Small chemistry, food and teaching laboratories ask us for a bench bath that keeps one flask or beaker at a set temperature in water or oil.
We expect to sell 300 a year at a middle price, so cost matters, but the bath must last.

1. Take one round vessel of 30 to 100 mm diameter, up to 0.8 kg filled, with no open gap wider than 10 mm around it.
2. Let the user set how deep the vessel stands, from 5 to 50 mm, without reaching into the hot liquid.
3. Work with at least 2 litres. Silicone fluid grows by a sixth when hot and must not spill.
4. Hold 30 to 90 °C in water and up to 180 °C in silicone fluid (flash point over 300 °C), within 1 °C. Bring 2 litres of water from 20 to 90 °C in 15 minutes.
5. If the control fails or the liquid runs low, heating must stop before any surface reaches the fluid's flash point, and stay off until reset by hand.
6. Time tests of up to 45 minutes, within 2 minutes; then sound a signal and end the heating.
7. Steady a flask neck of 10 to 30 mm over the middle of the bath, 50 to 350 mm above the rim, carrying 400 g.
8. Accept the laboratory's own glass thermometer: 6 to 7 mm stem, 76 mm immersion.
9. Empty through an 8 mm bore hose without being lifted.
10. Fit a bench space 370 mm wide, 280 mm deep and 700 mm high, all fittings included except hose and mains lead. Weigh no more than 5.5 kg empty.
11. Run on 230 V from a standard C13 lead, on a wet bench, and meet IEC 61010-1 and 61010-2-010.

We are a small instrument maker with sheet metal, welding, machining and electronics assembly. Outside suppliers do casting, moulding, pressing, spinning, extrusion, springs, plating, heat treatment, glasswork and catalogue parts.

**Design reasoning**

## What the brief asks of the structure

Oil sets the temperatures. I choose seals, valve and probe for at least 200 °C, which leaves 20 K or more over the 180 °C asked. The vessel weighs 7.8 N, so I size its support for 10 N. The flask weighs 3.9 N, so I size the clamp for 5 N.

Heating 2 litres of water by 70 K takes 2 × 4.19 × 70 = 587 kJ. At 1 kW that is 9.8 minutes, which leaves 5 minutes for losses and warm metal. The current is 1000 / 230 = 4.3 A.

## Main choices

| Choice | Taken | Rejected, and why |
|---|---|---|
| Controls | Under the tank | Beside it: a 74 mm panel takes the width from 331 to 405 mm, over the 370 allowed |
| Heat | Immersed tubular heater | Plate under the floor: the flat floor is 211 × 106 mm, so 1 kW means 4.5 W/cm² |
| Fitting the vessel | Nested rings in one lid | Five more lids of 1 mm stainless add about 1.35 kg and break the mass limit |
| Holding the neck | Rod on the rear wall | Separate stand: a 130 mm base behind 208 mm of bath needs 338 mm of depth |

## A tank that hangs hot in a cool case

The mouth is 235 × 130 mm. To its flange the tank holds 2.73 L. I set the full level at 2.4 L, 12 mm under the frame's top. Two litres of cold silicone fluid grow to about 2.33 L and stay below it. A large vessel's displacement comes off the fill.

The flange hangs between two silicone sponge seals. Spacers 6 mm long leave each 4 mm seal a 2.6 mm gap, a squeeze of 35%. The lower seal also keeps the flange's heat from the case. The sponge must be soft, because four corner screws alone hold the 1 mm top frame. Glass fibre felt, 8 mm thick, surrounds the tank, and a steel shield separates it from the electrics.

The tank's depth alone grows 92 × 17e-6 × 180 = 0.28 mm when it warms by 180 K to 200 °C. The drain therefore runs through a corrugated hose. Its end fitting is clamped in the side wall, which takes the force of the user's hand.

## Heat, and stopping it

The heater is a flat double spiral with 1240 mm of heated sheath, 8.5 mm in diameter. That is 331 cm², or 3.0 W/cm², which still silicone fluid bears. Its front left turns cut their corner, so a 7 mm thermometer passes the sheath by 5.25 mm.

A platinum probe feeds the controller, which pulses a solid state relay. A separate 240 °C cut-out with manual reset breaks the live wire. Its bulb lies between the two rear legs of the heater, 3.5 mm from each, and its top is 2.25 mm above theirs. It reads the bath while covered and emerges first when the level falls.

## One lid for every vessel

The lid opening is 110 mm, and five rings step it down to 94, 78, 60, 43 and 26 mm. The widest step is 18 mm, so the gap round a centred vessel is at most 9 mm. Each ring rests in the next larger opening.

The shelf hangs on two 6 mm rods that slide through bushes in the lid, each locked by a thumb screw. The stroke is 65 mm. At the bottom the shelf's legs stand on the tank floor, with the rod ends 5.3 mm from the heater. Lid, shelf and vessel lift out together.

## A clamp that reaches the middle

The rod stands 129 mm from the centre of the opening. The 5 N load gives 0.65 Nm, or 3.8 MPa in the 12 mm rod. Two blocks 141 mm apart hold it on the rear wall, which is steel for stiffness.

The boss goes on from the side, and a screw presses the rod into a vee. The stem slides to suit the neck. Hard finger-tightening, 0.2 Nm on an M4 nut, pulls about 250 N and puts 85 N on the neck. The single prong then sees 85 × 21.5 / 6.28 = 291 MPa, above the yield of cast 304, so the jaws are hardenable 420.

## Materials and processes at 300 a year

| Pieces | Material | Process, and what it asks |
|---|---|---|
| Front, sides, plinth | Aluminium 5052, 1 mm | Laser, brake, powder coat; one bend radius for the walls. Steel would add about 1 kg |
| Rear wall | Steel DC01, 1 mm | The same |
| Top frame, lid, shelf, handle bars | Stainless 304, 1 mm | Laser, polish; bend where needed |
| Tank | Stainless 304, 0.8 mm | Deep drawn; 30 mm corners, 12 mm floor radius, holes cut afterwards |
| Rings, centre cap | Stainless 304, 0.8 mm | Spun; shallow 1.4 mm step |
| Rods, bushes, gland body, stem | Stainless 304 | Turned; thread reliefs, and a flat milled on the stem |
| Thumb screws, gland cap, jaw nut | Brass, nickel plated | Turned |
| Boss; jaws | Stainless 304; 420 | Investment cast, then drilled; rounded shapes |
| Dial, control panel | ABS, 1.5 mm | Laser cut; dial engraved |
| Knobs, keys, posts, rod caps | Acetal, phenolic, PTFE | Turned |
| Rim seals; insulation | Silicone sponge; glass fibre felt | Die cut |

The main bought parts are the heater, probe, cut-out, clockwork timer with bell, relay, 5 V supply, C14 inlet with fuse and switch, drain hose, ball valve, prong sleeves, feet and fasteners.

## Order of assembly

1. Join the rear wall, left side and front; fit the timer and controls.
2. Weld the drain hose to the tank and stick the lower seal under its flange. Fit probe, heater and cut-out bulb, test for leaks, then add felt and shield.
3. Slide the tank in from the right, fit the cut-out's switch to the rear wall and close the right side.
4. Set the spacers and upper seal, and screw down the frame. Only then tighten the drain's back nut, because the frame sets the tank's height.
5. Fit the valve, wiring, plinth and feet.
6. Build the lid with its shelf, lay in the rings, and mount the rod and clamp.
7. Test earth, insulation and cut-out; calibrate.

## Check against the brief

| Need | Verdict |
|---|---|
| 1 Vessel | Met for a centred vessel: 110 mm opening, gap 9 mm at most, and 10 N bends the shelf's perforated middle at 10 × 166 / 4 / 7.7 = 54 MPa, where 304 yields at about 205. Off centre, the gap can reach nearly 18 mm on one side. Seven rings, 100 to 40 mm in steps of 10, must replace the five, with a centre cap to suit the 40 mm one |
| 2 Depth | Met at the full level: 0 to 61 mm |
| 3 Liquid | Water met: 2.4 L, or 2.0 L round a 100 mm vessel 50 mm deep. Silicone fluid: 2.0 L cold with vessels up to 40 mm; missed with larger ones, down to 1.7 L with the 100 mm vessel. The tank must be 12 mm deeper: that adds 0.36 L, and 2.33 + 0.39 L needs 0.32 L more |
| 4 Temperature | Ratings suit 200 °C. Heat-up is 9.8 min before losses. Both this and control within 1 °C are to be tested |
| 5 Safe stop | Missed on estimate: a dry sheath may reach 400 °C or more before the trip, above the flash point. A covered one may also pass 300 °C if the control sticks at full power. A float switch with a hand-reset latch must cut the heater before the sheath emerges, and the cut-out must trip at 200 °C instead of 240 °C. At full power the sheath runs an estimated 80 K above the fluid, and up to 1.21 × 80 = 97 K with the mains 10% high. This leaves only 3 K, so the heater needs a longer sheath for its 1 kW: measure the sheath at the trip with the mains 10% high, and check that the bath holds 180 °C without tripping. No release for oil until bench tests settle it |
| 6 Timer | Range and bell met: 60 min. At 0 the timer's contact tells the controller to end the heating, which is to be tested. The scale is 1 min out at full wind; the clockwork's own error is to be tested |
| 7 Neck | Met: 9 to 34 mm, up to 391 mm above the lid. 5 N puts 5 × 58.5 / 11.6 = 25 MPa on the stem's 4.9 mm spigot, an eighth of its yield |
| 8 Thermometer | Met at the full level, with the tip 8 mm off the floor. Missed below 76 mm of liquid, about 2.2 L. The deeper tank cures this, as it takes 2.3 L of cold fluid |
| 9 Drain | Met: 8 mm hose tail, 6 mm valve bore, outlet 58 mm below the tank's floor |
| 10 Space | Met: 331 × 243 × 621 mm, with the valve open and the clamp over the centre. The outrigger feet make it 275 mm deep and the deeper tank 633 mm high, which still fits |
| 10 Mass | Estimated 4.9 kg, which leaves 0.6 kg for all the changes; to be weighed with them |
| 11 Mains, safety | C14 inlet, 230 V: met. IEC 61010: to be tested. Wet bench: not shown. Hood and skirt shed drips, but the plinth's vents lie 6 mm over the bench, and the spill test must cover them |
| Price, life | Not costed: parts, tooling and labour at 300 a year must be priced before release. Life is open until the seals are aged at 180 °C and the drain hose is cycled |

Two weak spots come with a light, simple bath and must go. About 48 N × 62 / 621 = 5 N at the top of the rod tips it when empty, and less does so toward the rear, where the rod's own weight sits. Outrigger feet at the corners, 125 mm from the middle in width and in depth, must double that, and a pull test on the full bath must show whether it is enough. The metal handle bars get hot over oil and need gloves; the safety test must judge both. The bars and the heads of the thumb screws and gland cap must be phenolic like the posts, with the bars' screws sunk.

The model that follows still lacks all these changes, and each holds up its release: rings and tank for the brief, the rest for safety. Their mass comes on top of the 4.9 kg.

design.py (build123d, millimetres) builds the pieces and their assembly, and ends with product, the parts list, where each made piece names the folder of its shop programs. Its other words: bodies: what moves as one, the first standing still; joins: how the copies of a body hold; joints: a tree, each at 0 in the pose drawn; flexible: thin and springy; stops: copies that meet at the end of a range; followers: pushed along until they touch; springs: their two ends; cables: drawn only; order: each copy with the way it comes from, and how far; show: about six seconds of the product at work; in_place: wound, tied or threaded where it sits; carries: the load of its use; yearly: how many are made in a year; spec: the ratings, loads, sizes and flows of such a product; turn: leaves its place by turning. Part 1 of 2:

FILE: design.py
"""Laboratory water and oil bath with a ring lid, a sliding shelf, a timer and a clamp on a stand."""
from math import acos, atan2, cos, hypot, radians, sin, tan

from build123d import *


# Case
T, BEND_R = 1, 1.5  # sheet, inside radius of its bends
CASE_W, CASE_D = 273, 168
SEAM_X = 107.5  # where the side panels end on the front
WALL_W, LEDGE_Y = 244, 76  # the tank hangs on ledges
WALL_Y = CASE_D / 2 - T  # outer face of front and rear wall
PLINTH_W, PLINTH_D = 236, 152
FOOT_D, FOOT_H, FOOT_SEAT, FOOT_X, FOOT_Y = 18, 6, 2.5, 105, 62
FRAME_W, FRAME_D, FRAME_TOP, SKIRT, FRAME_R = 280, 175, 216, 16, 2
SCREW_X, SCREW_Y = 124, 62  # frame screws
SPACER_D, SPACER_H, SPACER_HOLE, PILLAR_H, TOOTHED_T = 6, 6, 7, 15, 0.5  # under the frame; between plinth and case
CASE_Z, CASE_TOP = FOOT_H + T + PILLAR_H + TOOTHED_T, FRAME_TOP - T - SPACER_H
REAR_X, REAR_Z = 114.5, 185  # screws through the rear wraps
VENT, VENT_PITCH, VENTS_AT = (30, 3), 8, (-20, 202)  # the walls' vents lie behind the frame's skirt, where no spill runs
CLINCH = {3: (4.2, 6.3, 1.5), 4: (5.4, 7.9, 2)}  # press nuts: shank, body, height

# Tank
TANK_L, TANK_W, TANK_R, TANK_T, TANK_Z = 235, 130, 30, 0.8, 120
FLOOR_R, DIE_R, FLANGE = 12, 4, (262, 160, 8)
SEAL_T, SEAL_W, SEAL_R = 4, 5, 44  # rim seals: thickness, width, radius of the opening, which passes inside the spacers
UNDER, FLANGE_Z = TANK_Z - TANK_T, CASE_TOP + (SPACER_H - TANK_T) / 2
FELT, SHIELD_T, WRAP_H, CAPILLARY_SLOT = 8, 0.5, 86, 8
SHIELD_Z = UNDER - FELT - SHIELD_T
JACKET = TANK_T + FELT
HEATER_D, HEATER_R, HEATER_Z = 8.5, 12, 128
HEATER_LEGS = (24.5, 39.5, 55)  # y of the double spiral's legs, each side of the middle one
HEATER_TURNS, HEATER_CORE = ((94, 47), (78.5, 28)), (-44, 66)  # outer and middle turns: reach in x, radius; reach of the two inner ones
HEATER_CUT, HEATER_GAP = 35, 13  # the front left turns cut their corner at this angle, one and two gaps from the thermometer's axis
COLD_X, COLD_Z = -65, 160  # where an unheated end starts to rise, and its corner over the gland
GLANDS = [(-88, 42), (88, -42)]
RING_T = 1.5  # copper sealing rings
PROBE_AT, CAPILLARY_AT, EARTH_AT, DRAIN_AT = (-96, -42), (96, 42), (-40, 30), (-86, -12)
BULB_D, BULB_L, TIE, TIE_PITCH = 3, 90, (4.6, 0.25), 35  # the cut-out's bulb is tied on saddles between the two rear legs
BULB_RISE, SADDLE_SPAN, BULB_SADDLE = 5, HEATER_LEGS[2] - HEATER_LEGS[1], (11, 2)  # over the legs' axes; between them; width, thickness
SHIELD_STUDS, STUD_L = [(-100, 12), (100, -12), (0, 45), (0, -45)], 20
DRAIN_D, DRAIN_WALL, DRAIN_R, DRAIN_Z = 10, 1, 25, 62
WELD_END, FOLD, FOLD_PITCH = 13, (5.2, 0.9), 3  # the drain tube is a corrugated hose, DN 8 to ISO 10380
G14, G14_PITCH = 13.157, 1.337  # G1/4 pipe thread, ISO 228
NIPPLE_HEX, NIPPLE_COLLAR, NIPPLE_SOCKET, NIPPLE_L = 19, 8, 5, 17
COCK_SEAL_T, COCK_SQUEEZE = 1.5, 0.2
NIPPLE_X, BALL_X = T - CASE_W / 2, -166.5
COCK_FACE, UNION = NIPPLE_X - NIPPLE_L - COCK_SEAL_T + COCK_SQUEEZE - BALL_X, (9, 11, 22.5)  # from the ball: sealing face; the union nut's back, lip and mouth
DRAIN_END = NIPPLE_X + NIPPLE_COLLAR - NIPPLE_SOCKET

# Lid
LID_L, LID_W, LID_R, LID_TOP = 258, 154, 50, FRAME_TOP + T
LOCATOR_X, LOCATOR_T, LID_PLAY = 95, 2, 0.5
BORES = [110, 94, 78, 60, 43, 26, 4.5]  # lid, five rings, screw hole of the cap
RIMS = [121, 98, 82, 64, 47, 30]
RING_SHEET, RING_STEP, RING_BEND, RING_PLAY = 0.8, 1.4, 1.6, 0.3
KNOB_D, KNOB_WAIST, KNOB_H, KNOB_GRIP = 14, 11.5, 20, (8, 15)
POST_D, POST_H, POST_X, POST_Y = 12, 21, 103, 31
BAR_L, BAR_FLAT, BAR_LIP = 76, 11, 3
BUSH_D, BUSH_H, BUSH_X, BUSH_BORE, SPIGOT_L, THUMB_Z = 16, 24, 83, 6.2, 9, 18
THUMB_D, THUMB_H, THUMB_L = 11, 6, 13
ROD_D, ROD_END, ROD_TOP, CAP_D, CAP_H, CAP_Z = 6, 6, 10, 13, 16, 356
SHELF_L, SHELF_W, SHELF_CORNER, SHELF_Z, LEG_H, LEG_W, HOLE_PITCH = 202, 96, (55, 25), 196, 23, 40, 17
GLAND_AT, GLAND_D, GLAND_NECK, GLAND_BORE = (-72, -46), 25, 19, 7.3  # for thermometer stems of 6 to 7, ASTM E1
GLAND_NECK_H, GLAND_H, GLAND_SEAT, GLAND_GAP, GLAND_CAP_H = 9, 14, 4, 1.5, 6
GLAND_CAP_L = GLAND_H + GLAND_GAP - GLAND_SEAT - 1.7  # squeezes the 2 mm cord by 15%

# Controls
FACE_T, FOIL_T, CONTROL_Z = 1.5, 0.15, 63
DIAL_X, DIAL_D, TIMER_SCREWS = -56.5, 62, 26
TIMER_TABS, TIMER_DEPTH = 12, 36
TICKS, TICK_LONG, TICK_SHORT, TICK_W = 60, (21.5, 29.5), (25.5, 29.5), 0.4
TIMER_KNOB_D, TIMER_KNOB_H, TIMER_KNOB_Z, POINTER = 41, 17, 2.5, (0, -15)
KNOB_RECESS, KNOB_BORE, GRUB_Z, SPINDLE_FLAT = (33, 2), (6.1, 14), 8, 1.6
PANEL_X, PANEL, PANEL_SCREWS = 53, (74, 54), 65
DISPLAY, DISPLAY_Y, DIGIT_PITCH = (37.6, 19, 8), 6.5, 12.7
KEY_D, KEY_PITCH, KEY_Y, LAMP_PITCH, LAMP_X, LAMP_Y = 11, 13, -13, 12.3, -3.5, 21.5
KEY_FLOAT, KEY_FLANGE, KEY_CROWN, KEY_TIP = 0.4, 1, 0.2, 4
KEYS = [(i * KEY_PITCH, KEY_Y) for i in (-1, 0, 1)]
LAMPS = [(LAMP_X + i * LAMP_PITCH, LAMP_Y) for i in (-1, 0, 1)]
BOARD, BOARD_T, BOARD_GAP, SWITCH_H = (76, 56), 1.6, 6, 5
BOARD_Z = -T - BOARD_GAP - BOARD_T
PLUGS = {"supply": (-30, -18, 2.5), "relay": (30, -18, 2.5), "probe": (30, 18, 2), "timer": (-22, -18, 2)}  # x, y, pitch: JST XH and PH, behind the board

# Mains parts
INLET_X, INLET_Z, INLET_CUT, EARTH_X, EARTH_Z = -60, 62, (27.5, 47.5), -20, 45
PLINTH_EARTH, LUG_T, NUT_H = (-10, 20), 0.75, 3.2
CUT_OUT_X, CUT_OUT_Z, CUT_OUT_BODY, CUT_OUT_BUSH, CUT_OUT_TABS, CUT_OUT_DEPTH = 15, 72, (44, 36, 30), 9, 20, 39
HOOD_X, HOOD_Z, HOOD_W, HOOD_OUT, HOOD_SCREWS = -25, 117, 126, 22, 100
RELAY_AT, RELAY_PITCH, SINK = (40, 10), 47.6, (70, 60, 20, 3)
SUPPLY_AT, SUPPLY_HOLES, SUPPLY_LIFT = (-45, 10), (48, 28), 8

# Stand and clamp
STAND_D, STAND_X, STAND_Y, STAND_TOP, STAND_END = 12, 87.5, 95, 621, 16
BLOCK, BLOCK_SCREWS, BLOCK_Z, PLATE = (36, 25, 20), 25, (45, 186), (42, 36, 2)  # socket and guide
STAND_Z = BLOCK_Z[0] + BLOCK[2] / 2
CLAMP_Z, CLAMP_AIM = 385, 227.5
VEE, SADDLE_R, SADDLE_H, WING_X = 120, 10.5, 26, 2
BARREL_D, BARREL_SEAM, BARREL_END, BARREL_BLEND, NOSE_D, NOSE_FROM, NOSE_TO = 14, 30, 47, 4, 13, -12, -30
STEM_D, STEM_FLAT, STEM_BACK, LOCK_X, LOCK_LUG = 8, 3.2, 10.5, 42, (9, 10)  # the stem draws out 17 to 25 to bring a neck over the rings
SPINE_Y = (-7, -17)
WHEEL_X, WHEEL_D, WHEEL_H, HUB_D, HUB_H, WHEEL_BORE = -36, 22, 17, 14, 6, 12
FLUTES, FLUTE_D, FLUTE_L, BOSS_THREAD = 24, 2, 6, 26
PIVOT_X, HEAD_BACK, HEAD_H, SLOT_H, SLOT_BACK, STEM_NECK = 58.5, 8.5, 10, 4.6, 4, (6, 3)
STEM_L = PIVOT_X - HEAD_BACK - STEM_BACK
FLAT_FROM, FLAT_TO = 1.5 - STEM_L, -STEM_NECK[1] - 1
PIN_HOLE, PIN_GROOVE = 3.1, (-HEAD_H - 0.95, -HEAD_H - 0.3)  # for a DIN 6799 clip
ARM_Y, PAD_Y, ARM_H, STUD_X = (-7, -2.5), (4.5, 8.5), 9, 17
FORK = Location((26, -4.2, 0), (0, 0, -10))  # root of the two prongs
FORK_R, FORK_L, FORK_PRONG, FORK_SLEEVE = 9, 10.5, (3.6, 50, 27), 6  # prong: diameter, radius, arc
FINGER = Location((30.5, 6.8, 0), (180, 0, -16))  # root of the single prong
FINGER_PRONG, FINGER_SLEEVE = (4, 60, 27), 7
NUT_D, NUT_NECK, NUT_L, SPRING_D, SPRING_WIRE = 10, 3, 9, 7, 0.5

UP = (Align.CENTER, Align.CENTER, Align.MIN)
DOWN = (Align.CENTER, Align.CENTER, Align.MAX)
FLIP = Rot(180, 0, 0)
FRONT = Plane.XZ.offset(WALL_Y)
REAR = Plane((0, WALL_Y, 0), x_dir=(-1, 0, 0), z_dir=(0, 1, 0))
DIAL_AT = FRONT.location * Pos(DIAL_X, CONTROL_Z)
PANEL_AT = FRONT.location * Pos(PANEL_X, CONTROL_Z)
INLET_AT = REAR.location * Pos(-INLET_X, INLET_Z)
HOOD_AT = REAR.location * Pos(-HOOD_X, HOOD_Z)
SINK_AT = Pos(*RELAY_AT, FOOT_H + T) * Rot(0, 0, -90)
SUPPLY = Pos(*SUPPLY_AT, FOOT_H + SUPPLY_LIFT) * Rot(0, 0, -90)


def corners(x, y):
    return [(-x, -y), (x, -y), (x, y), (-x, y)]


def pair(pitch):
    return [(-pitch / 2, 0), (pitch / 2, 0)]


def bent(*points, t=T, r=BEND_R):
    """Section of bent sheet; the points run along its middle."""
    with BuildSketch() as section:
        with BuildLine():
            FilletPolyline(*points, radius=r + t / 2)
        trace(line_width=t)
    return section.sketch


def mouth(more=0):
    """The tank's mouth, larger by so much all round."""
    with BuildSketch() as shape:
        RectangleRounded(TANK_L + 2 * more, TANK_W + 2 * more, TANK_R + more)
    return shape.sketch


def turned(*points):
    """A body of revolution about z, from (diameter, z) corners."""
    with BuildPart() as body:
        with BuildSketch(Plane.XZ):
            with BuildLine():
                Polyline((0, points[0][1]), *[(d / 2, z) for d, z in points], (0, points[-1][1]), close=True)
            make_face()
        revolve(axis=Axis.Z)
    return body.part


def relief(pitch):
    """Width of a thread's relief groove."""
    return 1.5 if pitch <= 1 else 2.5


def threaded(d, pitch, length):
    """Corners of a male thread under a shoulder at z = 0: lead-in, thread, relief."""
    core = round(d - 1.4 * pitch, 1)
    return [(core, -length), (d, (d - core) / 2 - length), (d, -relief(pitch)), (core, -relief(pitch)), (core, 0)]


def barrel(d, low, high, edge=0.5):
    """Corners of a round with both edges broken."""
    return [(d - 2 * edge, low), (d, low + edge), (d, high - edge), (d - 2 * edge, high)]


def drilled(d, depth, tap=None, tap_depth=0):
    """What a drill, and a tap after it, take away under z = 0."""
    thread = [(d, -tap_depth), (tap, -tap_depth)] if tap else []
    return turned((0.01, -depth - 0.3 * d), (d, -depth), *thread, (tap or d, 0))


# ---------------------------------------------------------------- case

def wall(side):
    """Front (-1) or rear (+1) wall, with the tank's ledge, vents and a foot flange"""
    y, top, low = side * (WALL_Y - T / 2), CASE_TOP - T / 2, CASE_Z + T / 2
    section = bent((side * LEDGE_Y, top), (y, top), (y, low), (side * (FOOT_Y - 8), low))
    with BuildPart() as panel:
        with BuildSketch(Plane.YZ):
            add(section)
        extrude(amount=WALL_W / 2, both=True)
        with Locations([(x, side * FOOT_Y, low) for x in (-FOOT_X, FOOT_X)]):
            Hole(5 / 2, T)
        with BuildSketch(Plane.XZ.offset(-y)):
            with Locations(VENTS_AT), GridLocations(VENT[0] + VENT_PITCH, 0, 4, 1):
                SlotOverall(*VENT)
        extrude(amount=T, both=True, mode=Mode.SUBTRACT)
    return panel.part


def make_front():
    blank = wall(-1)
    with BuildPart() as front:
        add(blank)
        with BuildSketch(Plane(DIAL_AT)):
            Circle(5)
            with Locations(pair(TIMER_SCREWS)):
                Circle(3.4 / 2)
        with BuildSketch(Plane(PANEL_AT)):
            with Locations((0, 2)):
                RectangleRounded(44, 45, 2)
            with Locations(pair(PANEL_SCREWS)):
                Circle(3.4 / 2)
        extrude(amount=-T, mode=Mode.SUBTRACT)
    return front.part


def make_rear():
    """Steel, because it carries the stand"""
    blank = wall(1)
    with BuildPart() as rear:
        add(blank)
        with BuildSketch(Plane(INLET_AT)):  # IEC 60320 C14 inlet; the rim is masked from paint for its snaps
            RectangleRounded(*INLET_CUT, 1)
        with BuildSketch(REAR):
            with Locations((-HOOD_X, HOOD_Z)), Locations(pair(HOOD_SCREWS)):
                Circle(CLINCH[4][0] / 2)
            with Locations([(x, REAR_Z) for x in (-REAR_X, REAR_X)]):
                Circle(CLINCH[4][0] / 2)
            with Locations([(-STAND_X, z) for z in BLOCK_Z]), Locations(pair(BLOCK_SCREWS)):
                Circle(5.5 / 2)
            with Locations((-EARTH_X, EARTH_Z)):
                Circle(2)
            with Locations((-CUT_OUT_X, CUT_OUT_Z)):
                Circle(10.5 / 2)
        extrude(amount=-T, mode=Mode.SUBTRACT)
    return rear.part


def make_hood():
    """Sheds what drips from the frame clear of the mains plug and the reset button"""
    section = bent((6, T / 2), (-9, T / 2), (-15, HOOD_OUT))
    with BuildPart() as hood:
        with BuildSketch(Plane.YZ):
            add(section)
        extrude(amount=HOOD_W / 2, both=True)
        with Locations(pair(HOOD_SCREWS)):
            Hole(4.5 / 2)
    return hood.part


def make_side(drain=False):
    """The right side; turned half round, with the drain hole, it is the left one."""
    x, y, tab = CASE_W / 2 - T / 2, CASE_D / 2 - T / 2, LEDGE_Y - 0.5
    top, low = CASE_TOP - T / 2, CASE_Z + 1.5 * T
    wraps = bent((SEAM_X, -y), (x, -y), (x, y), (SEAM_X, y))
    ledges = bent((SCREW_X - 7, top), (x, top), (x, low), (FOOT_X - 8, low))
    clear = mouth(TANK_T + DIE_R + 0.5)
    with BuildPart() as side:
        with BuildSketch(Plane.XY.offset(CASE_Z)):
            add(wraps)
        extrude(amount=CASE_TOP - CASE_Z)
        with Locations((x, 0, CASE_TOP), (x, 0, CASE_Z + T)):  # bend reliefs
            Box(T, 2 * (tab + T), 2 * (BEND_R + 1.5 * T), mode=Mode.SUBTRACT)
        with BuildSketch(Plane.XZ):
            add(ledges)
        extrude(amount=tab, both=True)
        with BuildSketch(Plane.XY.offset(CASE_TOP - T)):
            add(clear)
            with Locations((SCREW_X, -SCREW_Y), (SCREW_X, SCREW_Y)):
                Circle(CLINCH[3][0] / 2)
        with BuildSketch(Plane.XY.offset(CASE_Z + T)):
            with Locations((FOOT_X, -FOOT_Y), (FOOT_X, FOOT_Y)):
                Circle(CLINCH[4][0] / 2)
        extrude(amount=T, mode=Mode.SUBTRACT)
        with Locations(Location((REAR_X, -y if drain else y, REAR_Z), (90, 0, 0))):
            Cylinder(5 / 2, T, mode=Mode.SUBTRACT)
        if drain:
            with Locations(Location((x, -DRAIN_AT[1], DRAIN_Z), (0, 90, 0))):
                Cylinder(15 / 2, T, mode=Mode.SUBTRACT)
    return side.part


def tray(length, width, height, r):
    """A folded tray on z = 0; its long walls close the corners."""
    x, y, bend = length / 2 - T / 2, width / 2 - T / 2, r + T
    long_walls = bent((-y, height), (-y, T / 2), (y, T / 2), (y, height), r=r)
    end_walls = bent((-x, height), (-x, T / 2), (x, T / 2), (x, height), r=r)
    with BuildPart() as folded:
        with BuildSketch(Plane.YZ):
            add(long_walls)
        extrude(amount=length / 2 - bend, both=True)
        with BuildSketch(Plane.XZ):
            add(end_walls)
        extrude(amount=width / 2 - bend, both=True)
        with Locations((0, -y, height), (0, y, height)):
            Box(length, T, height - bend, align=DOWN)
        with Locations((-x, 0, height), (x, 0, height)):
            Box(T, width - 2 * T - 0.4, height - bend, align=DOWN)
    return folded.part


def make_plinth():
    blank = tray(PLINTH_W, PLINTH_D, CASE_Z - FOOT_H, BEND_R)
    with BuildPart() as plinth:
        add(blank)
        with BuildSketch():
            with Locations(corners(FOOT_X, FOOT_Y)):
                Circle(5 / 2)
            with Locations(RELAY_AT), GridLocations(0, RELAY_PITCH, 1, 2):
                Circle(CLINCH[4][0] / 2)
            with Locations(SUPPLY_AT), GridLocations(*SUPPLY_HOLES[::-1], 2, 2):
                Circle(CLINCH[3][0] / 2)
            with Locations(PLINTH_EARTH):
                Circle(2)
            with Locations((0, -48)), GridLocations(VENT[0] + VENT_PITCH, VENT_PITCH, 4, 3):
                SlotOverall(*VENT)
        extrude(amount=T, mode=Mode.SUBTRACT)
    return plinth.part


def make_frame():
    """Drawn upside down. Its corner seams are left as folded, without their weld"""
    blank, opening = tray(FRAME_W, FRAME_D, SKIRT, FRAME_R), mouth()
    with BuildPart() as frame:
        add(blank)
        with BuildSketch():
            add(opening)
            with Locations(corners(SCREW_X, SCREW_Y)):
                Circle(3.4 / 2)
        extrude(amount=T, mode=Mode.SUBTRACT)
    return frame.part


# ---------------------------------------------------------------- tank

TANK_HOLES = [*[(at, 14.5) for at in GLANDS], (PROBE_AT, 8.5), (CAPILLARY_AT, 8.5), (DRAIN_AT, DRAIN_D + 0.2)]


def tank_form(more, plate=FLANGE):
    """All that lies above the tank's inner face (more = 0) or its outer face (more = TANK_T)."""
    top, plan = FLANGE_Z + TANK_T - more, mouth(more)
    with BuildPart() as form:
        with BuildSketch(Plane.XY.offset(TANK_Z - more)):
            add(plan)
        extrude(amount=top - TANK_Z + more)
        fillet(form.edges().group_by(Axis.Z)[0], FLOOR_R + more)
        with BuildSketch(Plane.XY.offset(top)):
            RectangleRounded(*plate)
        extrude(amount=10 + more)
        fillet(form.faces().filter_by(Axis.Z).sort_by(Axis.Z)[1].inner_wires()[0].edges(), DIE_R + TANK_T - more)
    return form.part


def make_tank():
    outside, inside = tank_form(TANK_T), tank_form(0)
    with BuildPart() as tank:
        add(outside)
        add(inside, mode=Mode.SUBTRACT)
        for at, d in [*TANK_HOLES, *[(at, SPACER_HOLE) for at in corners(SCREW_X, SCREW_Y)]]:
            with Locations(at):
                Cylinder(d / 2, FRAME_TOP, align=UP, mode=Mode.SUBTRACT)
    return tank.part


def make_rim_seal():
    """One seals the flange to the frame, one keeps its heat from the ledges. Narrow and soft, they press over the ledges and beside the skirt, where the frame is stiff."""
    with BuildPart() as seal:
        with BuildSketch():
            RectangleRounded(*FLANGE)
            RectangleRounded(FLANGE[0] - 2 * SEAL_W, FLANGE[1] - 2 * SEAL_W, SEAL_R, mode=Mode.SUBTRACT)
            with Locations(corners(SCREW_X, SCREW_Y)):
                Circle(SPACER_D / 2, mode=Mode.SUBTRACT)
        extrude(amount=SEAL_T)
    return seal.part


def make_underlay(thickness, stud_hole):
    """The felt pad under the tank, and the heat shield that carries it. Slots to the edge pass the drain and the cut-out's sealed capillary."""
    plan = mouth(JACKET)
    with BuildPart() as underlay:
        with BuildSketch():
            add(plan)
            for places, d in ((GLANDS, 29), ([PROBE_AT, CAPILLARY_AT], 20), ([EARTH_AT], 16), (SHIELD_STUDS, stud_hole)):
                with Locations(places):
                    Circle(d / 2, mode=Mode.SUBTRACT)
            with Locations((DRAIN_AT[0] - 30, DRAIN_AT[1])):
                SlotCenterToCenter(60, DRAIN_D + 4, mode=Mode.SUBTRACT)
            with Locations((CAPILLARY_AT[0] + 30, CAPILLARY_AT[1])):
                SlotCenterToCenter(60, CAPILLARY_SLOT, mode=Mode.SUBTRACT)
        extrude(amount=thickness)
    return underlay.part


def make_pad():
    return make_underlay(FELT, 8)


def make_shield():
    return make_underlay(SHIELD_T, 4.5)

def make_wrap():
    x, y = TANK_L / 2 + TANK_T + FELT / 2, TANK_W / 2 + TANK_T + FELT / 2
    section = bent((-0.5, y), (-x, y), (-x, -y), (x, -y), (x, y), (0.5, y), t=FELT, r=TANK_R + TANK_T)
    with BuildPart() as wrap:
        with BuildSketch():
            add(section)
        extrude(amount=WRAP_H)
    return wrap.part


def make_bulb_saddle():
    """Sits between two legs of the heater and holds the cut-out's bulb off them, out of their plumes"""
    width, t = BULB_SADDLE
    with BuildPart() as saddle:
        with BuildSketch():
            Rectangle(width, BULB_RISE, align=(Align.CENTER, Align.MIN))
            with Locations(pair(SADDLE_SPAN)):
                Circle(HEATER_D / 2, mode=Mode.SUBTRACT)
            with Locations((0, BULB_RISE)):
                Circle(BULB_D / 2, mode=Mode.SUBTRACT)
        extrude(amount=t)
    return saddle.part


def make_drain_nipple():
    """A bulkhead fitting: a back nut clamps it in the wall, and a spanner on its hexagon keeps all torque from the tube."""
    thread, hexagon = turned(*threaded(G14, G14_PITCH, NIPPLE_L)), make_nut(0, NIPPLE_HEX, NIPPLE_COLLAR)
    with BuildPart() as nipple:
        add([thread, hexagon])
        with Locations((0, 0, NIPPLE_COLLAR)):
            CounterBoreHole(DRAIN_D / 2 - DRAIN_WALL, DRAIN_D / 2 + 0.05, NIPPLE_SOCKET)
    return nipple.part


# ---------------------------------------------------------------- lid

def make_lid():
    with BuildPart() as lid:
        with BuildSketch():
            RectangleRounded(LID_L, LID_W, LID_R)
            Circle(BORES[0] / 2, mode=Mode.SUBTRACT)
            for places, d in ((pair(2 * BUSH_X), 10.2), ([GLAND_AT], 12.2), (corners(POST_X, POST_Y), 4.5)):
                with Locations(places):
                    Circle(d / 2, mode=Mode.SUBTRACT)
        extrude(amount=T)
    return lid.part


def make_locator():
    """Lies under each handle's nuts and centres the lid in the frame's opening, clear of the frame screws"""
    plan = mouth(-LID_PLAY)
    with BuildPart() as locator:
        with BuildSketch() as shape:
            add(plan)
            split(bisect_by=Plane.YZ.offset(LOCATOR_X))
            fillet(shape.vertices().group_by(Axis.X)[0], 1)
            with Locations((POST_X, -POST_Y), (POST_X, POST_Y)):
                Circle(4.3 / 2, mode=Mode.SUBTRACT)
        extrude(amount=LOCATOR_T)
    return locator.part


def make_ring(n):
    """Ring n, from the outside in; the sixth is the centre cap. The rim lies on z = 0, the ledge a step lower."""
    r, z = RING_BEND + RING_SHEET / 2, RING_SHEET / 2
    slope = acos(1 - RING_STEP / (2 * r))
    out = BORES[n - 1] / 2 - RING_PLAY
    run = r * sin(slope)
    with BuildPart() as ring:
        with BuildSketch(Plane.XZ):
            with BuildLine():
                Line((BORES[n] / 2, z - RING_STEP), (out - 2 * run, z - RING_STEP))
                RadiusArc((out - 2 * run, z - RING_STEP), (out - run, z - RING_STEP / 2), -r)
                RadiusArc((out - run, z - RING_STEP / 2), (out, z), r)
                Line((out, z), (RIMS[n - 1] / 2, z))
            trace(line_width=RING_SHEET)
        revolve(axis=Axis.Z)
    return ring.part


def make_cap_knob():
    flank, (low, high) = (KNOB_D - KNOB_WAIST) / 2, KNOB_GRIP
    blank = turned((KNOB_D, 0), (KNOB_D, low), (KNOB_WAIST, low + flank), (KNOB_WAIST, high - flank), (KNOB_D, high), (KNOB_D, KNOB_H))
    hole = drilled(3.3, 12, 4, 10.5)
    with BuildPart() as knob:
        add(blank)
        fillet(knob.edges().sort_by(Axis.Z)[-1], 2.5)
        add(FLIP * hole, mode=Mode.SUBTRACT)
    return knob.part


def make_post():
    with BuildPart() as post:
        Cylinder(POST_D / 2, POST_H, align=UP)
        Hole(4.5 / 2)
    return post.part


def make_handle_bar():
    x, z = BAR_FLAT / 2, T / 2
    section = bent((-x - BAR_LIP, z + BAR_LIP), (-x, z), (x, z), (x + BAR_LIP, z + BAR_LIP))
    with BuildPart() as bar:
        with BuildSketch(Plane.XZ):
            add(section)
        extrude(amount=BAR_L / 2, both=True)
        with GridLocations(0, 2 * POST_Y, 1, 2):
            Hole(4.5 / 2)
    return bar.part


def make_guide_bush():
    blank = turned(*threaded(10, 1, SPIGOT_L), *barrel(BUSH_D, 0, BUSH_H))
    with BuildPart() as bush:
        add(blank)
        Hole(BUSH_BORE / 2)
        with Locations(Location((0, 0, THUMB_Z), (-90, 0, 0))):
            Cylinder(2, BUSH_D, align=UP, mode=Mode.SUBTRACT)  # M4
    return bush.part


def make_thumb_screw():
    """M4, with a knurled head."""
    return turned(*threaded(4, 0.7, THUMB_L), *barrel(THUMB_D, 0, THUMB_H, 1))


def make_shelf_rod():
    top, length = threaded(4, 0.7, ROD_TOP), CAP_Z - SHELF_Z
    return turned(*threaded(4, 0.7, ROD_END), (ROD_D, 0), (ROD_D, length), *[(d, length - z) for d, z in top[::-1]])


def make_rod_cap():
    hole = drilled(3.3, 13, 4, 11.5)
    with BuildPart() as cap:
        Cylinder(CAP_D / 2, CAP_H, align=UP)
        fillet(cap.edges().sort_by(Axis.Z)[-1], 1.5)
        add(FLIP * hole, mode=Mode.SUBTRACT)
    return cap.part


def make_shelf():
    """Its cut corners pass the thermometer and the heater's ends, and its legs stand on the tank's floor before it can reach the heater"""
    x, y = SHELF_L / 2, SHELF_W / 2
    leg = x + BEND_R + T / 2 + 1
    legs = bent((-leg, -LEG_H), (-leg, -T / 2), (leg, -T / 2), (leg, -LEG_H))
    with BuildPart() as shelf:
        with BuildSketch() as plan:
            Polygon((0, 0), (x, 0), (x, y - SHELF_CORNER[1]), (x - SHELF_CORNER[0], y), (0, y), align=None)
            mirror(about=Plane.XZ)
            mirror(about=Plane.YZ)
            fillet(plan.vertices().filter_by(lambda v: abs(v.Y) > LEG_W / 2), 3)
        extrude(amount=-T)
        with BuildSketch(Plane.XZ):
            add(legs)
        extrude(amount=LEG_W / 2, both=True)
        with Locations(*GridLocations(HOLE_PITCH, HOLE_PITCH, 7, 5), *GridLocations(8 * HOLE_PITCH, HOLE_PITCH, 2, 3)):
            Hole(5)
        with Locations(pair(2 * BUSH_X)):
            Hole(4.3 / 2)
    return shelf.part


def make_gland_body():
    blank = turned(*threaded(12, 1, SPIGOT_L), (GLAND_NECK, 0), (GLAND_NECK, GLAND_NECK_H), (GLAND_D, GLAND_NECK_H), (GLAND_D, GLAND_H))
    with BuildPart() as gland:
        add(blank)
        fillet(gland.edges().filter_by(GeomType.CIRCLE).group_by(SortBy.RADIUS)[-1], 1.5)
        with Locations((0, 0, GLAND_H)):  # seat of the O-ring under an M12 x 1 thread
            Hole(GLAND_BORE / 2)
            Hole(11 / 2, GLAND_H - GLAND_SEAT)
            Hole(12 / 2, 8)
    return gland.part


def make_gland_cap():
    blank = turned((10.5, -GLAND_CAP_L), *threaded(12, 1, 7.5), (GLAND_D, 0), (GLAND_D, GLAND_CAP_H))
    with BuildPart() as cap:
        add(blank)
        fillet(cap.edges().filter_by(GeomType.CIRCLE).group_by(SortBy.RADIUS)[-1], 2)
        with Locations((0, 0, GLAND_CAP_H)):
            CounterSinkHole(GLAND_BORE / 2, 7, counter_sink_angle=120)
    return cap.part


# ---------------------------------------------------------------- controls

def ticks():
    """Inner and outer end of each minute's tick."""
    return [[Vector(0, -r).rotate(Axis.Z, -360 * i / TICKS) for r in (TICK_SHORT if i % 5 else TICK_LONG)] for i in range(TICKS)]


def make_dial(engraved=True):
    with BuildPart() as dial:
        with BuildSketch():
            Circle(DIAL_D / 2)
            Circle(4, mode=Mode.SUBTRACT)
            with Locations(pair(TIMER_SCREWS)):
                Circle(3.4 / 2, mode=Mode.SUBTRACT)
        extrude(amount=FACE_T)
        if engraved:
            with BuildSketch(Plane.XY.offset(FACE_T)):
                for count, (inner, outer) in ((TICKS, TICK_SHORT), (TICKS // 5, TICK_LONG)):
                    with PolarLocations((inner + outer) / 2, count):
                        Rectangle(outer - inner, TICK_W)
            extrude(amount=-0.3, mode=Mode.SUBTRACT)
    return dial.part


def make_timer_knob():
    bore, pointer = drilled(*KNOB_BORE), drilled(6, 0.2)
    with BuildPart() as knob:
        with BuildSketch():
            Circle(TIMER_KNOB_D / 2)
        extrude(amount=TIMER_KNOB_H, taper=2)
        fillet(knob.edges().sort_by(Axis.Z)[-1], 1.5)
        add(Pos(*POINTER, TIMER_KNOB_H) * pointer, mode=Mode.SUBTRACT)  # dimple for a painted dot
        Cylinder(KNOB_RECESS[0] / 2, KNOB_RECESS[1], align=UP, mode=Mode.SUBTRACT)  # clears the timer's screws
        add(FLIP * bore, mode=Mode.SUBTRACT)
        with Locations(Location((0, 0, GRUB_Z), (90, 0, 0))):  # M4 set screw on the spindle's flat
            Cylinder(2, TIMER_KNOB_D, align=UP, mode=Mode.SUBTRACT)
    return knob.part


def make_panel():
    with BuildPart() as panel:
        with BuildSketch():
            RectangleRounded(*PANEL, 2)
            with Locations((0, DISPLAY_Y)):
                RectangleRounded(DISPLAY[0] + 1.4, DISPLAY[1] + 1.4, 1.5, mode=Mode.SUBTRACT)
            for places, d in ((KEYS, KEY_D + 0.4), (LAMPS, 3.6), (pair(PANEL_SCREWS), 3.4)):
                with Locations(places):
                    Circle(d / 2, mode=Mode.SUBTRACT)
        extrude(amount=FACE_T)
    return panel.part


def make_foil():
    """Seals display, lamps and keys; its adhesive is left out over them and for 2 mm round the keys, which are pressed through it."""
    with BuildPart() as foil:
        with BuildSketch():
            RectangleRounded(*PANEL, 2)
            with Locations(pair(PANEL_SCREWS)):
                Circle(3.4 / 2, mode=Mode.SUBTRACT)
        extrude(amount=FOIL_T)
    return foil.part


def make_key():
    """Its stem lies on the switch and its crown reaches the foil, which is so soft at that small tip that no tolerance holds the switch down."""
    stem, back = SWITCH_H - BOARD_GAP - T, -KEY_FLOAT - KEY_FLANGE
    return turned((4, stem), (4, back), (KEY_D + 1.4, back), (KEY_D + 1.4, -KEY_FLOAT), (KEY_D, -KEY_FLOAT),
                  *barrel(KEY_D, 0, FACE_T - KEY_CROWN, 0.4)[2:], (KEY_TIP, FACE_T))


def make_board():
    with BuildPart() as board:
        with BuildSketch():
            Rectangle(*BOARD)
            with Locations(pair(PANEL_SCREWS)):
                Circle(3.2 / 2, mode=Mode.SUBTRACT)
        extrude(amount=BOARD_T)
    return board.part


def make_heat_sink():
    length, width, height, wall = SINK
    with BuildPart() as sink:
        Box(length, width, height, align=UP)
        with Locations((0, 0, wall)):
            Box(length, width - 2 * wall, height, align=UP, mode=Mode.SUBTRACT)
        with Locations(pair(RELAY_PITCH)):
            Hole(4.5 / 2)
    return sink.part


# ---------------------------------------------------------------- stand and clamp

def make_stand_rod():
    length = STAND_TOP - STAND_Z
    return turned(*threaded(10, 1.5, STAND_END), (STAND_D, 0), *barrel(STAND_D, 0, length)[2:])


def make_block(guide=False):
    """The rod screws into the socket (M10), and the guide above it takes the bending"""
    screw, y = drilled(4.2, 13, 5, 11), STAND_Y - WALL_Y
    with BuildPart() as block:
        Box(*BLOCK, align=(Align.CENTER, Align.MIN, Align.CENTER))
        with Locations((0, y)):
            Hole(STAND_D / 2 + 0.1 if guide else 5)
        with Locations(pair(BLOCK_SCREWS)), Locations(Rot(90, 0, 0)):
            add(screw, mode=Mode.SUBTRACT)
        if guide:  # an M6 set screw keeps the rod from unscrewing
            with Locations(Location((0, y, 0), (-90, 0, 0))):
                Cylinder(3, BLOCK[1], align=UP, mode=Mode.SUBTRACT)
    return block.part


def make_socket_plate():
    """Spreads a block's load over the rear wall"""
    with BuildPart() as plate:
        with BuildSketch():
            RectangleRounded(*PLATE[:2], 3)
            with Locations(pair(BLOCK_SCREWS)):
                Circle(5.5 / 2, mode=Mode.SUBTRACT)
        extrude(amount=PLATE[2])
    return plate.part


def make_boss(cast=False):
    """Origin on the stand rod, barrel along x. The screw in the nose pushes the rod into the vee; the one in the lug locks the stem."""
    apex, hole = STAND_D / 2 / sin(radians(VEE / 2)), drilled(STEM_D + 0.1, BARREL_END - STEM_BACK)
    slope, spine, lug = tan(radians(VEE / 2)), SPINE_Y, Location((LOCK_X, 0, 0), (90, 0, 0))
    with BuildPart() as boss:
        Cylinder(SADDLE_R, SADDLE_H)
        with BuildSketch(Plane.YZ):
            Circle(BARREL_D / 2)
        extrude(amount=BARREL_END)
        fillet(boss.edges().filter_by(GeomType.BSPLINE), BARREL_BLEND)
        split(bisect_by=Plane.YZ.offset(WING_X))
        with Locations(Location((BARREL_SEAM, 0, 0), (0, 90, 0))):
            Torus(BARREL_D / 2 + 0.2, 0.5, mode=Mode.SUBTRACT)
        with Locations(lug):
            Cylinder(LOCK_LUG[0] / 2, LOCK_LUG[1], align=UP)
        with BuildSketch() as plan:  # the spine carries the screw's thrust round the rod
            Polygon((NOSE_FROM, 0), (NOSE_FROM - 15, 0), (NOSE_FROM - 7, spine[1]), (apex + 2, spine[1]), (apex + 7, -4), (apex + 7, 0), align=None)
            fillet(plan.vertices().group_by(Axis.Y)[0], 7)
        extrude(amount=NOSE_D / 2 - 0.5, both=True)
        with BuildSketch(Plane.YZ.offset(NOSE_TO)):
            Circle(NOSE_D / 2)
        extrude(amount=NOSE_FROM - NOSE_TO)
        with BuildSketch() as throat:
            Polygon((apex, 0), (0, apex * slope), (NOSE_FROM, apex * slope), (NOSE_FROM, spine[0]), (apex + spine[0] / slope, spine[0]), align=None)
            fillet(throat.vertices().filter_by_position(Axis.Y, spine[0], 0), 0.8)
        extrude(amount=SADDLE_H, both=True, mode=Mode.SUBTRACT)
        if not cast:
            add(Pos(BARREL_END, 0) * Rot(0, 90, 0) * hole, mode=Mode.SUBTRACT)
            with Locations(Rot(0, -90, 0)):
                Cylinder(3, -NOSE_TO, align=UP, mode=Mode.SUBTRACT)  # M6
            with Locations(lug):
                Cylinder(2, LOCK_LUG[1], align=UP, mode=Mode.SUBTRACT)  # M4
    return boss.part


def make_boss_screw():
    """M6, tip on z = 0; the knurled end is pressed into the wheel."""
    return turned(*barrel(6, 0, WHEEL_BORE - WHEEL_X - STAND_D / 2, 0.7))


def make_boss_wheel():
    blank = turned(*barrel(HUB_D, 0, HUB_H, 1)[:2], (HUB_D, HUB_H), (WHEEL_D, HUB_H), (WHEEL_D, WHEEL_H))
    hole = drilled(5.9, WHEEL_BORE)
    with BuildPart() as wheel:
        add(blank)
        fillet(wheel.edges().filter_by(GeomType.CIRCLE).group_by(SortBy.RADIUS)[-1], 2)
        add(FLIP * hole, mode=Mode.SUBTRACT)
        with Locations((0, 0, WHEEL_H)), PolarLocations(WHEEL_D / 2, FLUTES, 180 / FLUTES):
            Hole(FLUTE_D / 2, FLUTE_L)
    return wheel.part


def make_stem(flat=True):
    """Slides in the boss. The lock screw on its flat keeps the jaws upright; the spigot is brazed into the fork jaw"""
    neck, length = STEM_NECK
    blank = turned(*barrel(STEM_D, -STEM_L, -length), (neck, -length), (neck, 0), (4.9, 0), (4.9, HEAD_BACK - SLOT_BACK - 0.5))
    with BuildPart() as stem:
        add(blank)
        if flat:
            with BuildSketch(Plane.XZ.offset(STEM_FLAT)):
                with Locations((0, (FLAT_FROM + FLAT_TO) / 2)):
                    SlotOverall(FLAT_TO - FLAT_FROM, STEM_D, rotation=90)
            extrude(amount=STEM_D, mode=Mode.SUBTRACT)
    return stem.part


def prong(d, radius, arc):
    """A round-tipped prong that leaves the origin along x and curves toward y."""
    with BuildPart() as body:
        with BuildSketch(Plane.YZ):
            Circle(d / 2)
        revolve(axis=Axis((0, radius, 0), (0, 0, 1)), revolution_arc=arc)
        with Locations(Pos(0, radius) * Rot(0, 0, arc) * Pos(0, -radius) * Rot(0, 90, 0)):
            Sphere(d / 2, 0, 90, align=None)
    return body.part


FORK_TIPS = [FORK * Pos(FORK_L, 0, z) for z in (-FORK_R, FORK_R)]


def make_fork_jaw(cast=False):
    """The fixed jaw with the head; origin on the pivot."""
    tip, root, socket = prong(*FORK_PRONG), FORK.position.X, drilled(5, HEAD_BACK - SLOT_BACK)
    with BuildPart() as jaw:
        with BuildSketch() as plan:
            Polygon((-HEAD_BACK, ARM_Y[0]), (5, ARM_Y[0]), (5, 5), (-HEAD_BACK, 5), align=None)
            fillet(plan.vertices().group_by(Axis.Y)[-1], 2.5)
        extrude(amount=HEAD_H / 2, both=True)
        with BuildSketch(Plane.XZ.offset(-ARM_Y[0])):
            Polygon((0, -ARM_H / 2), (root - 4, -ARM_H / 2), (root + 1, -2), (root + 1, 2), (root - 4, ARM_H / 2), (0, ARM_H / 2), align=None)
        extrude(amount=ARM_Y[0] - ARM_Y[1])
        with BuildLine(Plane(FORK * Rot(90, 0, 0))):
            Line((FORK_L, FORK_R), (FORK_R, FORK_R))
            CenterArc((FORK_R, 0), FORK_R, 90, 180)
            Line((FORK_R, -FORK_R), (FORK_L, -FORK_R))
        with BuildSketch(Plane(FORK_TIPS[1] * Plane.YZ.location)):
            Circle(FORK_PRONG[0] / 2)
        sweep()
        with Locations(FORK_TIPS):
            add(tip)
        with Locations((-SLOT_BACK, -SLOT_BACK)):
            Box(10, 10, SLOT_H, align=(Align.MIN, Align.MIN, Align.CENTER), mode=Mode.SUBTRACT)
        if not cast:
            Hole(PIN_HOLE / 2)
            add(Pos(-HEAD_BACK, 0) * Rot(0, -90, 0) * socket, mode=Mode.SUBTRACT)
            with Locations(Location((STUD_X, 0, 0), (90, 0, 0))):
                Hole(2)  # M4
    return jaw.part


def make_finger_jaw(cast=False):
    """The moving jaw; origin on the pivot. The stud passes through its slot."""
    tip, end = prong(*FINGER_PRONG), FINGER.position.X - 2
    with BuildPart() as jaw:
        with BuildSketch():
            Circle(3.5)
            Polygon((2.1, -2.8), (12, PAD_Y[0]), (12, PAD_Y[1]), (8, PAD_Y[1]), (-2.1, 2.8), align=None)
        extrude(amount=2, both=True)
        with BuildSketch(Plane.XZ.offset(-PAD_Y[0])):
            with Locations(((9 + end) / 2, 0)):
                RectangleRounded(end - 9, ARM_H, 2.5)
        extrude(amount=PAD_Y[0] - PAD_Y[1])
        add(FINGER * tip)
        with BuildSketch(Plane(FINGER * Plane.YZ.location)):
            Circle(FINGER_PRONG[0] / 2)
        extrude(amount=-3.5)
        with BuildSketch(Plane.XZ):
            with Locations((STUD_X + 3, 0)):
                SlotOverall(12, 4.6)
        extrude(amount=-2 * PAD_Y[1], mode=Mode.SUBTRACT)
        if not cast:
            Hole(PIN_HOLE / 2)
    return jaw.part


def make_pivot_pin():
    low, high = PIN_GROOVE
    return turned((2.6, low - 1.2), (3, low - 1), (3, low), (2.3, low), (2.3, high), (3, high), (3, 0), (4, 0), (4, 3), (5.5, 3), (5.5, 4.5))


def make_jaw_nut():
    blank = turned((7, 0), (7, NUT_NECK), *barrel(NUT_D, NUT_NECK, NUT_L, 0.8))
    with BuildPart() as nut:
        add(blank)
        Hole(2)  # M4
    return nut.part


def make_tube(outer, bore, length):
    """Springs, washers, spacers, sealing rings and studs, without coils, teeth or heads"""
    with BuildPart() as tube:
        Cylinder(outer / 2, length, align=UP)
        if bore:
            Hole(bore / 2)
    return tube.part


# ---------------------------------------------------------------- bought parts

def make_sleeve(d, shape):
    outside, inside = prong(d, *shape[1:]), prong(*shape)
    with BuildPart() as sleeve:
        add(outside)
        add(inside, mode=Mode.SUBTRACT)
    return sleeve.part


def make_screw(d, length):
    """ISO 7045 pan head with a cross recess."""
    head, high = {3: (5.6, 2.4), 4: (8, 3.1), 5: (9.5, 3.7)}[d]
    with BuildPart() as screw:
        Cylinder(head / 2, high, align=UP)
        fillet(screw.edges().sort_by(Axis.Z)[-1], 0.55 * high)
        Cylinder(d / 2, length, align=DOWN)
        with Locations(Pos(0, 0, high), Pos(0, 0, high) * Rot(0, 0, 90)):
            Box(d, d / 4, high, mode=Mode.SUBTRACT)
    return screw.part


def make_nut(d, flats, high):
    with BuildPart() as nut:
        with BuildSketch():
            RegularPolygon(flats / 2, 6, major_radius=False)
        extrude(amount=high)
        if d:
            Hole(d / 2)
    return nut.part


def make_press_nut(d):
    shank, body, high = CLINCH[d]
    with BuildPart() as nut:
        Cylinder(body / 2, high, align=UP)
        Cylinder(shank / 2, 0.9, align=DOWN)
        Hole(d / 2)
    return nut.part


def make_standoff(d, flats, high, stud, deep):
    hexagon = make_nut(0, flats, high)
    with BuildPart() as standoff:
        add(hexagon)
        Cylinder(d / 2, stud, align=DOWN)
        with Locations((0, 0, high)):
            Hole(d / 2, deep)
    return standoff.part


def make_stud():
    return turned(*barrel(4, -35, 0, 0.4))


def make_weld_stud():
    return turned((5.5, 0), (5.5, 1), (4, 1), (4, STUD_L))


def make_o_ring():
    with BuildPart() as ring:
        Torus(4, 1)
    return ring.part

def make_set_screw(d, length):
    """ISO 4026, flat point, hexagon socket."""
    blank, socket = turned(*barrel(d, -length, 0, d / 9)[:2], (d, 0)), make_nut(0, d / 2, 0.6 * d)
    with BuildPart() as screw:
        add(blank)
        add(FLIP * socket, mode=Mode.SUBTRACT)
    return screw.part


def make_e_clip():
    with BuildPart() as clip:
        with BuildSketch():
            Circle(3)
            Circle(2.3 / 2, mode=Mode.SUBTRACT)
            Rectangle(3, 2, align=(Align.MIN, Align.CENTER), mode=Mode.SUBTRACT)
        extrude(amount=0.6)
    return clip.part


def make_foot():
    with BuildPart() as foot:
        Cylinder(FOOT_D / 2, FOOT_H, align=UP)
        fillet(foot.edges().sort_by(Axis.Z)[0], 2)
        with Locations(FLIP):
            CounterBoreHole(4.3 / 2, 9 / 2, FOOT_H - FOOT_SEAT)
    return foot.part


def make_ring_terminal():
    with BuildPart() as terminal:
        with BuildSketch():
            Circle(4)
            Rectangle(8, 3, align=(Align.MIN, Align.CENTER))
            Circle(4.3 / 2, mode=Mode.SUBTRACT)
        extrude(amount=LUG_T)
        with Locations(Location((7, 0, 2), (0, 90, 0))):
            Cylinder(2, 10, align=UP)
    return terminal.part


def cut_corner(x, y, gap):
    """The two bends that take the place of the heater's corner at x, y; the straight between them passes the thermometer by gap."""
    (x0, y0), slope, lift = GLAND_AT, tan(radians(HEATER_CUT)), gap / cos(radians(HEATER_CUT))
    return [(x, y0 + lift + (x0 - x) * slope, HEATER_R), (x0 + (y0 + lift - y) / slope, y, HEATER_R)]


def make_heater():
    """A flat double spiral, 1240 heated, on two M14 x 1.5 glands whose hexagons seat on z = 0; 6.3 mm tabs."""
    seat, hexagon, r = TANK_Z + RING_T, make_nut(0, 19, 5), HEATER_R
    (near, mid, far), ((outer, wide), (inner, tight)), (left, right) = HEATER_LEGS, HEATER_TURNS, HEATER_CORE
    bends = [(COLD_X, far, r), (outer, far, wide), (outer, -mid, wide), *cut_corner(-inner, -mid, 2 * HEATER_GAP)[::-1], (-inner, near, tight),
             (right, near, r), (right, 0, r), (left, 0, r), (left, -near, r), (inner, -near, tight), (inner, mid, tight),
             (-outer, mid, wide), *cut_corner(-outer, -far, HEATER_GAP), (-COLD_X, -far, r)]  # x, y, radius
    with BuildPart() as heater:
        with BuildLine():
            path = FilletPolyline((*GLANDS[0], -18), (*GLANDS[0], COLD_Z - seat), *[(x, y, HEATER_Z - seat) for x, y, _ in bends],
                                  (*GLANDS[1], COLD_Z - seat), (*GLANDS[1], -18), radius=[r, *[radius for *_, radius in bends], r])
        with BuildSketch(Plane.XY.offset(-18)):
            with Locations(GLANDS[0]):
                Circle(HEATER_D / 2)
        sweep(path=path)
        with Locations(GLANDS):
            add(hexagon)
            Cylinder(7, 15, align=DOWN)
            Box(6.3, 0.8, 32, align=DOWN)
    return heater.part


def make_drain_tube():
    """A corrugated hose between two weld ends: it gives as the tank grows with heat. Its 0.15 wall is drawn solid"""
    with BuildPart() as tube:
        with BuildLine(Plane.XZ) as path:
            FilletPolyline((0, 0), (0, DRAIN_Z - TANK_Z), (DRAIN_END - DRAIN_AT[0], DRAIN_Z - TANK_Z), radius=DRAIN_R)
        with BuildSketch():
            Circle(DRAIN_D / 2)
            Circle(DRAIN_D / 2 - DRAIN_WALL, mode=Mode.SUBTRACT)
        sweep()
        line = path.wire()
        with Locations([line.location_at(s / line.length) for s in range(WELD_END, int(line.length) - WELD_END, FOLD_PITCH)]):
            Torus(*FOLD)
    return tube.part


def make_probe():
    hexagon = make_nut(0, 13, 4)
    with BuildPart() as probe:
        add(hexagon)
        Cylinder(2, 26, align=UP)
        Cylinder(4, 10, align=DOWN)  # M8 x 1
        Cylinder(2.5, 18, align=DOWN)
    return probe.part


def make_cut_out():
    """The switch at the capillary's end: an M10 x 1 bush round the reset button, 6.3 mm tabs behind."""
    with BuildPart() as switch:
        Box(*CUT_OUT_BODY, align=DOWN)
        fillet(switch.edges().filter_by(Axis.Z), 3)
        Cylinder(5, CUT_OUT_BUSH, align=UP)
        Cylinder(2.1, CUT_OUT_BUSH, align=UP, mode=Mode.SUBTRACT)
        with Locations(pair(CUT_OUT_TABS)):
            Box(6.3, 0.8, CUT_OUT_DEPTH, align=DOWN)
    return switch.part


def make_capillary_gland():
    """It seats outside the tank, so that the bulb can be threaded in from below."""
    hexagon = make_nut(0, 13, 4)
    with BuildPart() as gland:
        add(hexagon)
        Cylinder(3.5, 10, align=UP)
        Cylinder(4, 8, align=DOWN)  # M8 x 1
    return gland.part


def make_bulb_tie():
    """Round both legs and over the bulb; drawn without its lock"""
    (width, t), leg = TIE, SADDLE_SPAN / 2
    lean = acos((HEATER_D - BULB_D) / 2 / hypot(leg, BULB_RISE)) - atan2(leg, BULB_RISE)
    with BuildPart() as tie:
        with BuildSketch(Plane.YZ):
            for more, mode in ((t, Mode.ADD), (0, Mode.SUBTRACT)):
                sheath, bulb = HEATER_D / 2 + more, BULB_D / 2 + more
                flank = [(leg, -sheath), (leg + sheath * sin(lean), sheath * cos(lean)), (bulb * sin(lean), BULB_RISE + bulb * cos(lean))]
                Polygon(*flank, *[(-y, z) for y, z in flank[::-1]], align=None, mode=mode)
                with Locations(pair(SADDLE_SPAN)):
                    Circle(sheath, mode=mode)
                with Locations((0, BULB_RISE)):
                    Circle(bulb, mode=mode)
        extrude(amount=width / 2, both=True)
    return tie.part


def make_cock():
    """A flat sealing face to a hose tail. Origin at the ball, flow toward -z, stem along -y."""
    lip = UNION[1]
    blank = turned((8, -18), (9, -14), (8, -14), (8, -9), (17, -9), (17, 8), (9, 8), (9, lip), (11.2, lip), (11.2, COCK_FACE))
    with BuildPart() as body:
        add(blank)
        with Locations(Rot(90, 0, 0)):
            Cylinder(5, 24, align=UP)
            Cylinder(2.6, 24, align=UP, mode=Mode.SUBTRACT)
        Hole(3)
        Sphere(5.6, mode=Mode.SUBTRACT)
    return body.part


def make_union_nut():
    """G1/4; it draws the cock on its seal with the lever at any angle."""
    back, lip, top = UNION
    hexagon = make_nut(0, 17, top - back)
    with BuildPart() as nut:
        add(Pos(0, 0, back) * hexagon)
        with Locations((0, 0, top)):
            CounterBoreHole(4.6, G14 / 2, top - lip)
    return nut.part


def make_cock_lever():
    """Ball, stem and lever, drawn shut."""
    with BuildPart() as lever:
        Sphere(5.5)
        Cylinder(3, 12, rotation=(0, 90, 0), mode=Mode.SUBTRACT)
        with BuildSketch(Plane.XZ.offset(4)):
            Circle(2.5)
        extrude(amount=21)
        with BuildSketch(Plane.XZ.offset(24.3)):
            with Locations((-8.5, 0)):
                RectangleRounded(31, 8, 2)
        extrude(amount=3)
        with Locations((-22.5, -27, 0)):
            Box(3, 6, 8)
        with Locations(Location((0, -27.3, 0), (90, 0, 0))):
            Cylinder(2.7, 1.5, align=UP)
            Hole(1.2, 1.5)
    return lever.part


def make_timer():
    with BuildPart() as timer:
        Cylinder(25, 28, align=DOWN)
        fillet(timer.edges().sort_by(Axis.Z)[0], 8)  # bell
        Hole(3.05, 10)
        with Locations(pair(TIMER_SCREWS)):
            Hole(1.5, 7)
        with Locations((0, 0, -TIMER_DEPTH)), Locations(pair(TIMER_TABS)):
            Box(0.8, 4.8, 10, align=UP)
    return timer.part


def make_spindle():
    with BuildPart() as spindle:
        with Locations((0, 0, -10)):
            Cylinder(3, 10 + T + TIMER_KNOB_Z + KNOB_BORE[1] - 0.5, align=UP)
        with Locations((0, -SPINDLE_FLAT, 2)):
            Box(6, 2, TIMER_KNOB_H, align=(Align.CENTER, Align.MAX, Align.MIN), mode=Mode.SUBTRACT)
    return spindle.part


def make_segments(digits=(" ", "acdefg", "bcfg"), low=DISPLAY[2] - 0.3):
    """The segments that are lit, of three digits."""
    bars = {"a": (0, 6.4, 0), "b": (3.5, 3.2, 90), "c": (3.5, -3.2, 90), "d": (0, -6.4, 0), "e": (-3.5, -3.2, 90), "f": (-3.5, 3.2, 90), "g": (0, 0, 0)}
    with BuildPart() as segments:
        with BuildSketch(Plane.XY.offset(low)):
            for i, lit in enumerate(digits):
                for x, y, turn in [bars[k] for k in lit.strip()]:
                    with Locations(((i - 1) * DIGIT_PITCH + x + 0.12 * y, y)):
                        SlotOverall(5.6, 1.1, rotation=turn * 83 / 90)
        extrude(amount=DISPLAY[2] - low)
    return segments.part


def make_display():
    segments = make_segments(["abcdefg"] * 3)
    with BuildPart() as display:
        Box(*DISPLAY, align=UP)
        add(segments, mode=Mode.SUBTRACT)
    return display.part


def make_led():
    with BuildPart() as led:
        Cylinder(1.5, 8.2, align=UP)
        fillet(led.edges().sort_by(Axis.Z)[-1], 1.4)
        Cylinder(2, 4.4, align=UP)  # spacer and flange
    return led.part


def make_switch():
    with BuildPart() as switch:
        Box(6, 6, 3.5, align=UP)
        with GridLocations(0, 4.5, 1, 2):
            Box(9, 0.7, 0.3, align=UP)
        with Locations((0, 0, 3.5)):
            Hole(1.85, 1.3)
    return switch.part


def make_inlet():
    """IEC 60320 C14, with fuse drawer and the well of the rocker."""
    with BuildPart() as inlet:
        with BuildSketch():
            RectangleRounded(31, 51.5, 2)
        extrude(amount=3)
        with BuildSketch():
            RectangleRounded(INLET_CUT[0] - 0.4, INLET_CUT[1] - 0.4, 2.3)
        extrude(amount=-24)
        with BuildSketch(Plane.XY.offset(3)):
            with Locations((0, -13.5)):
                Polygon((-12.3, -8.3), (12.3, -8.3), (12.3, 3.3), (7.3, 8.3), (-7.3, 8.3), (-12.3, 3.3), align=None)
        extrude(amount=-16.5, mode=Mode.SUBTRACT)
        with Locations([(x, y, -14) for x, y in INLET_TABS[:3]]):
            Box(2, 4, 15.5, align=UP)
        with Locations([(x, y, -24) for x, y in INLET_TABS]):
            Box(0.8, 4.8, 8, align=DOWN)
        with Locations((0, 14, 3)):
            Box(19.2, 13, 18, mode=Mode.SUBTRACT)
        with BuildSketch(Plane.XY.offset(3)):
            Rectangle(24, 8)
            Rectangle(23, 7, mode=Mode.SUBTRACT)
        extrude(amount=-1.5, mode=Mode.SUBTRACT)
        with BuildSketch(Plane.XZ):  # snaps
            Polygon((13, -T - 0.1), (13, -T - 7), (14.7, -T - 0.1), align=None)
            mirror(about=Plane.YZ)
        extrude(amount=4, both=True)
    return inlet.part
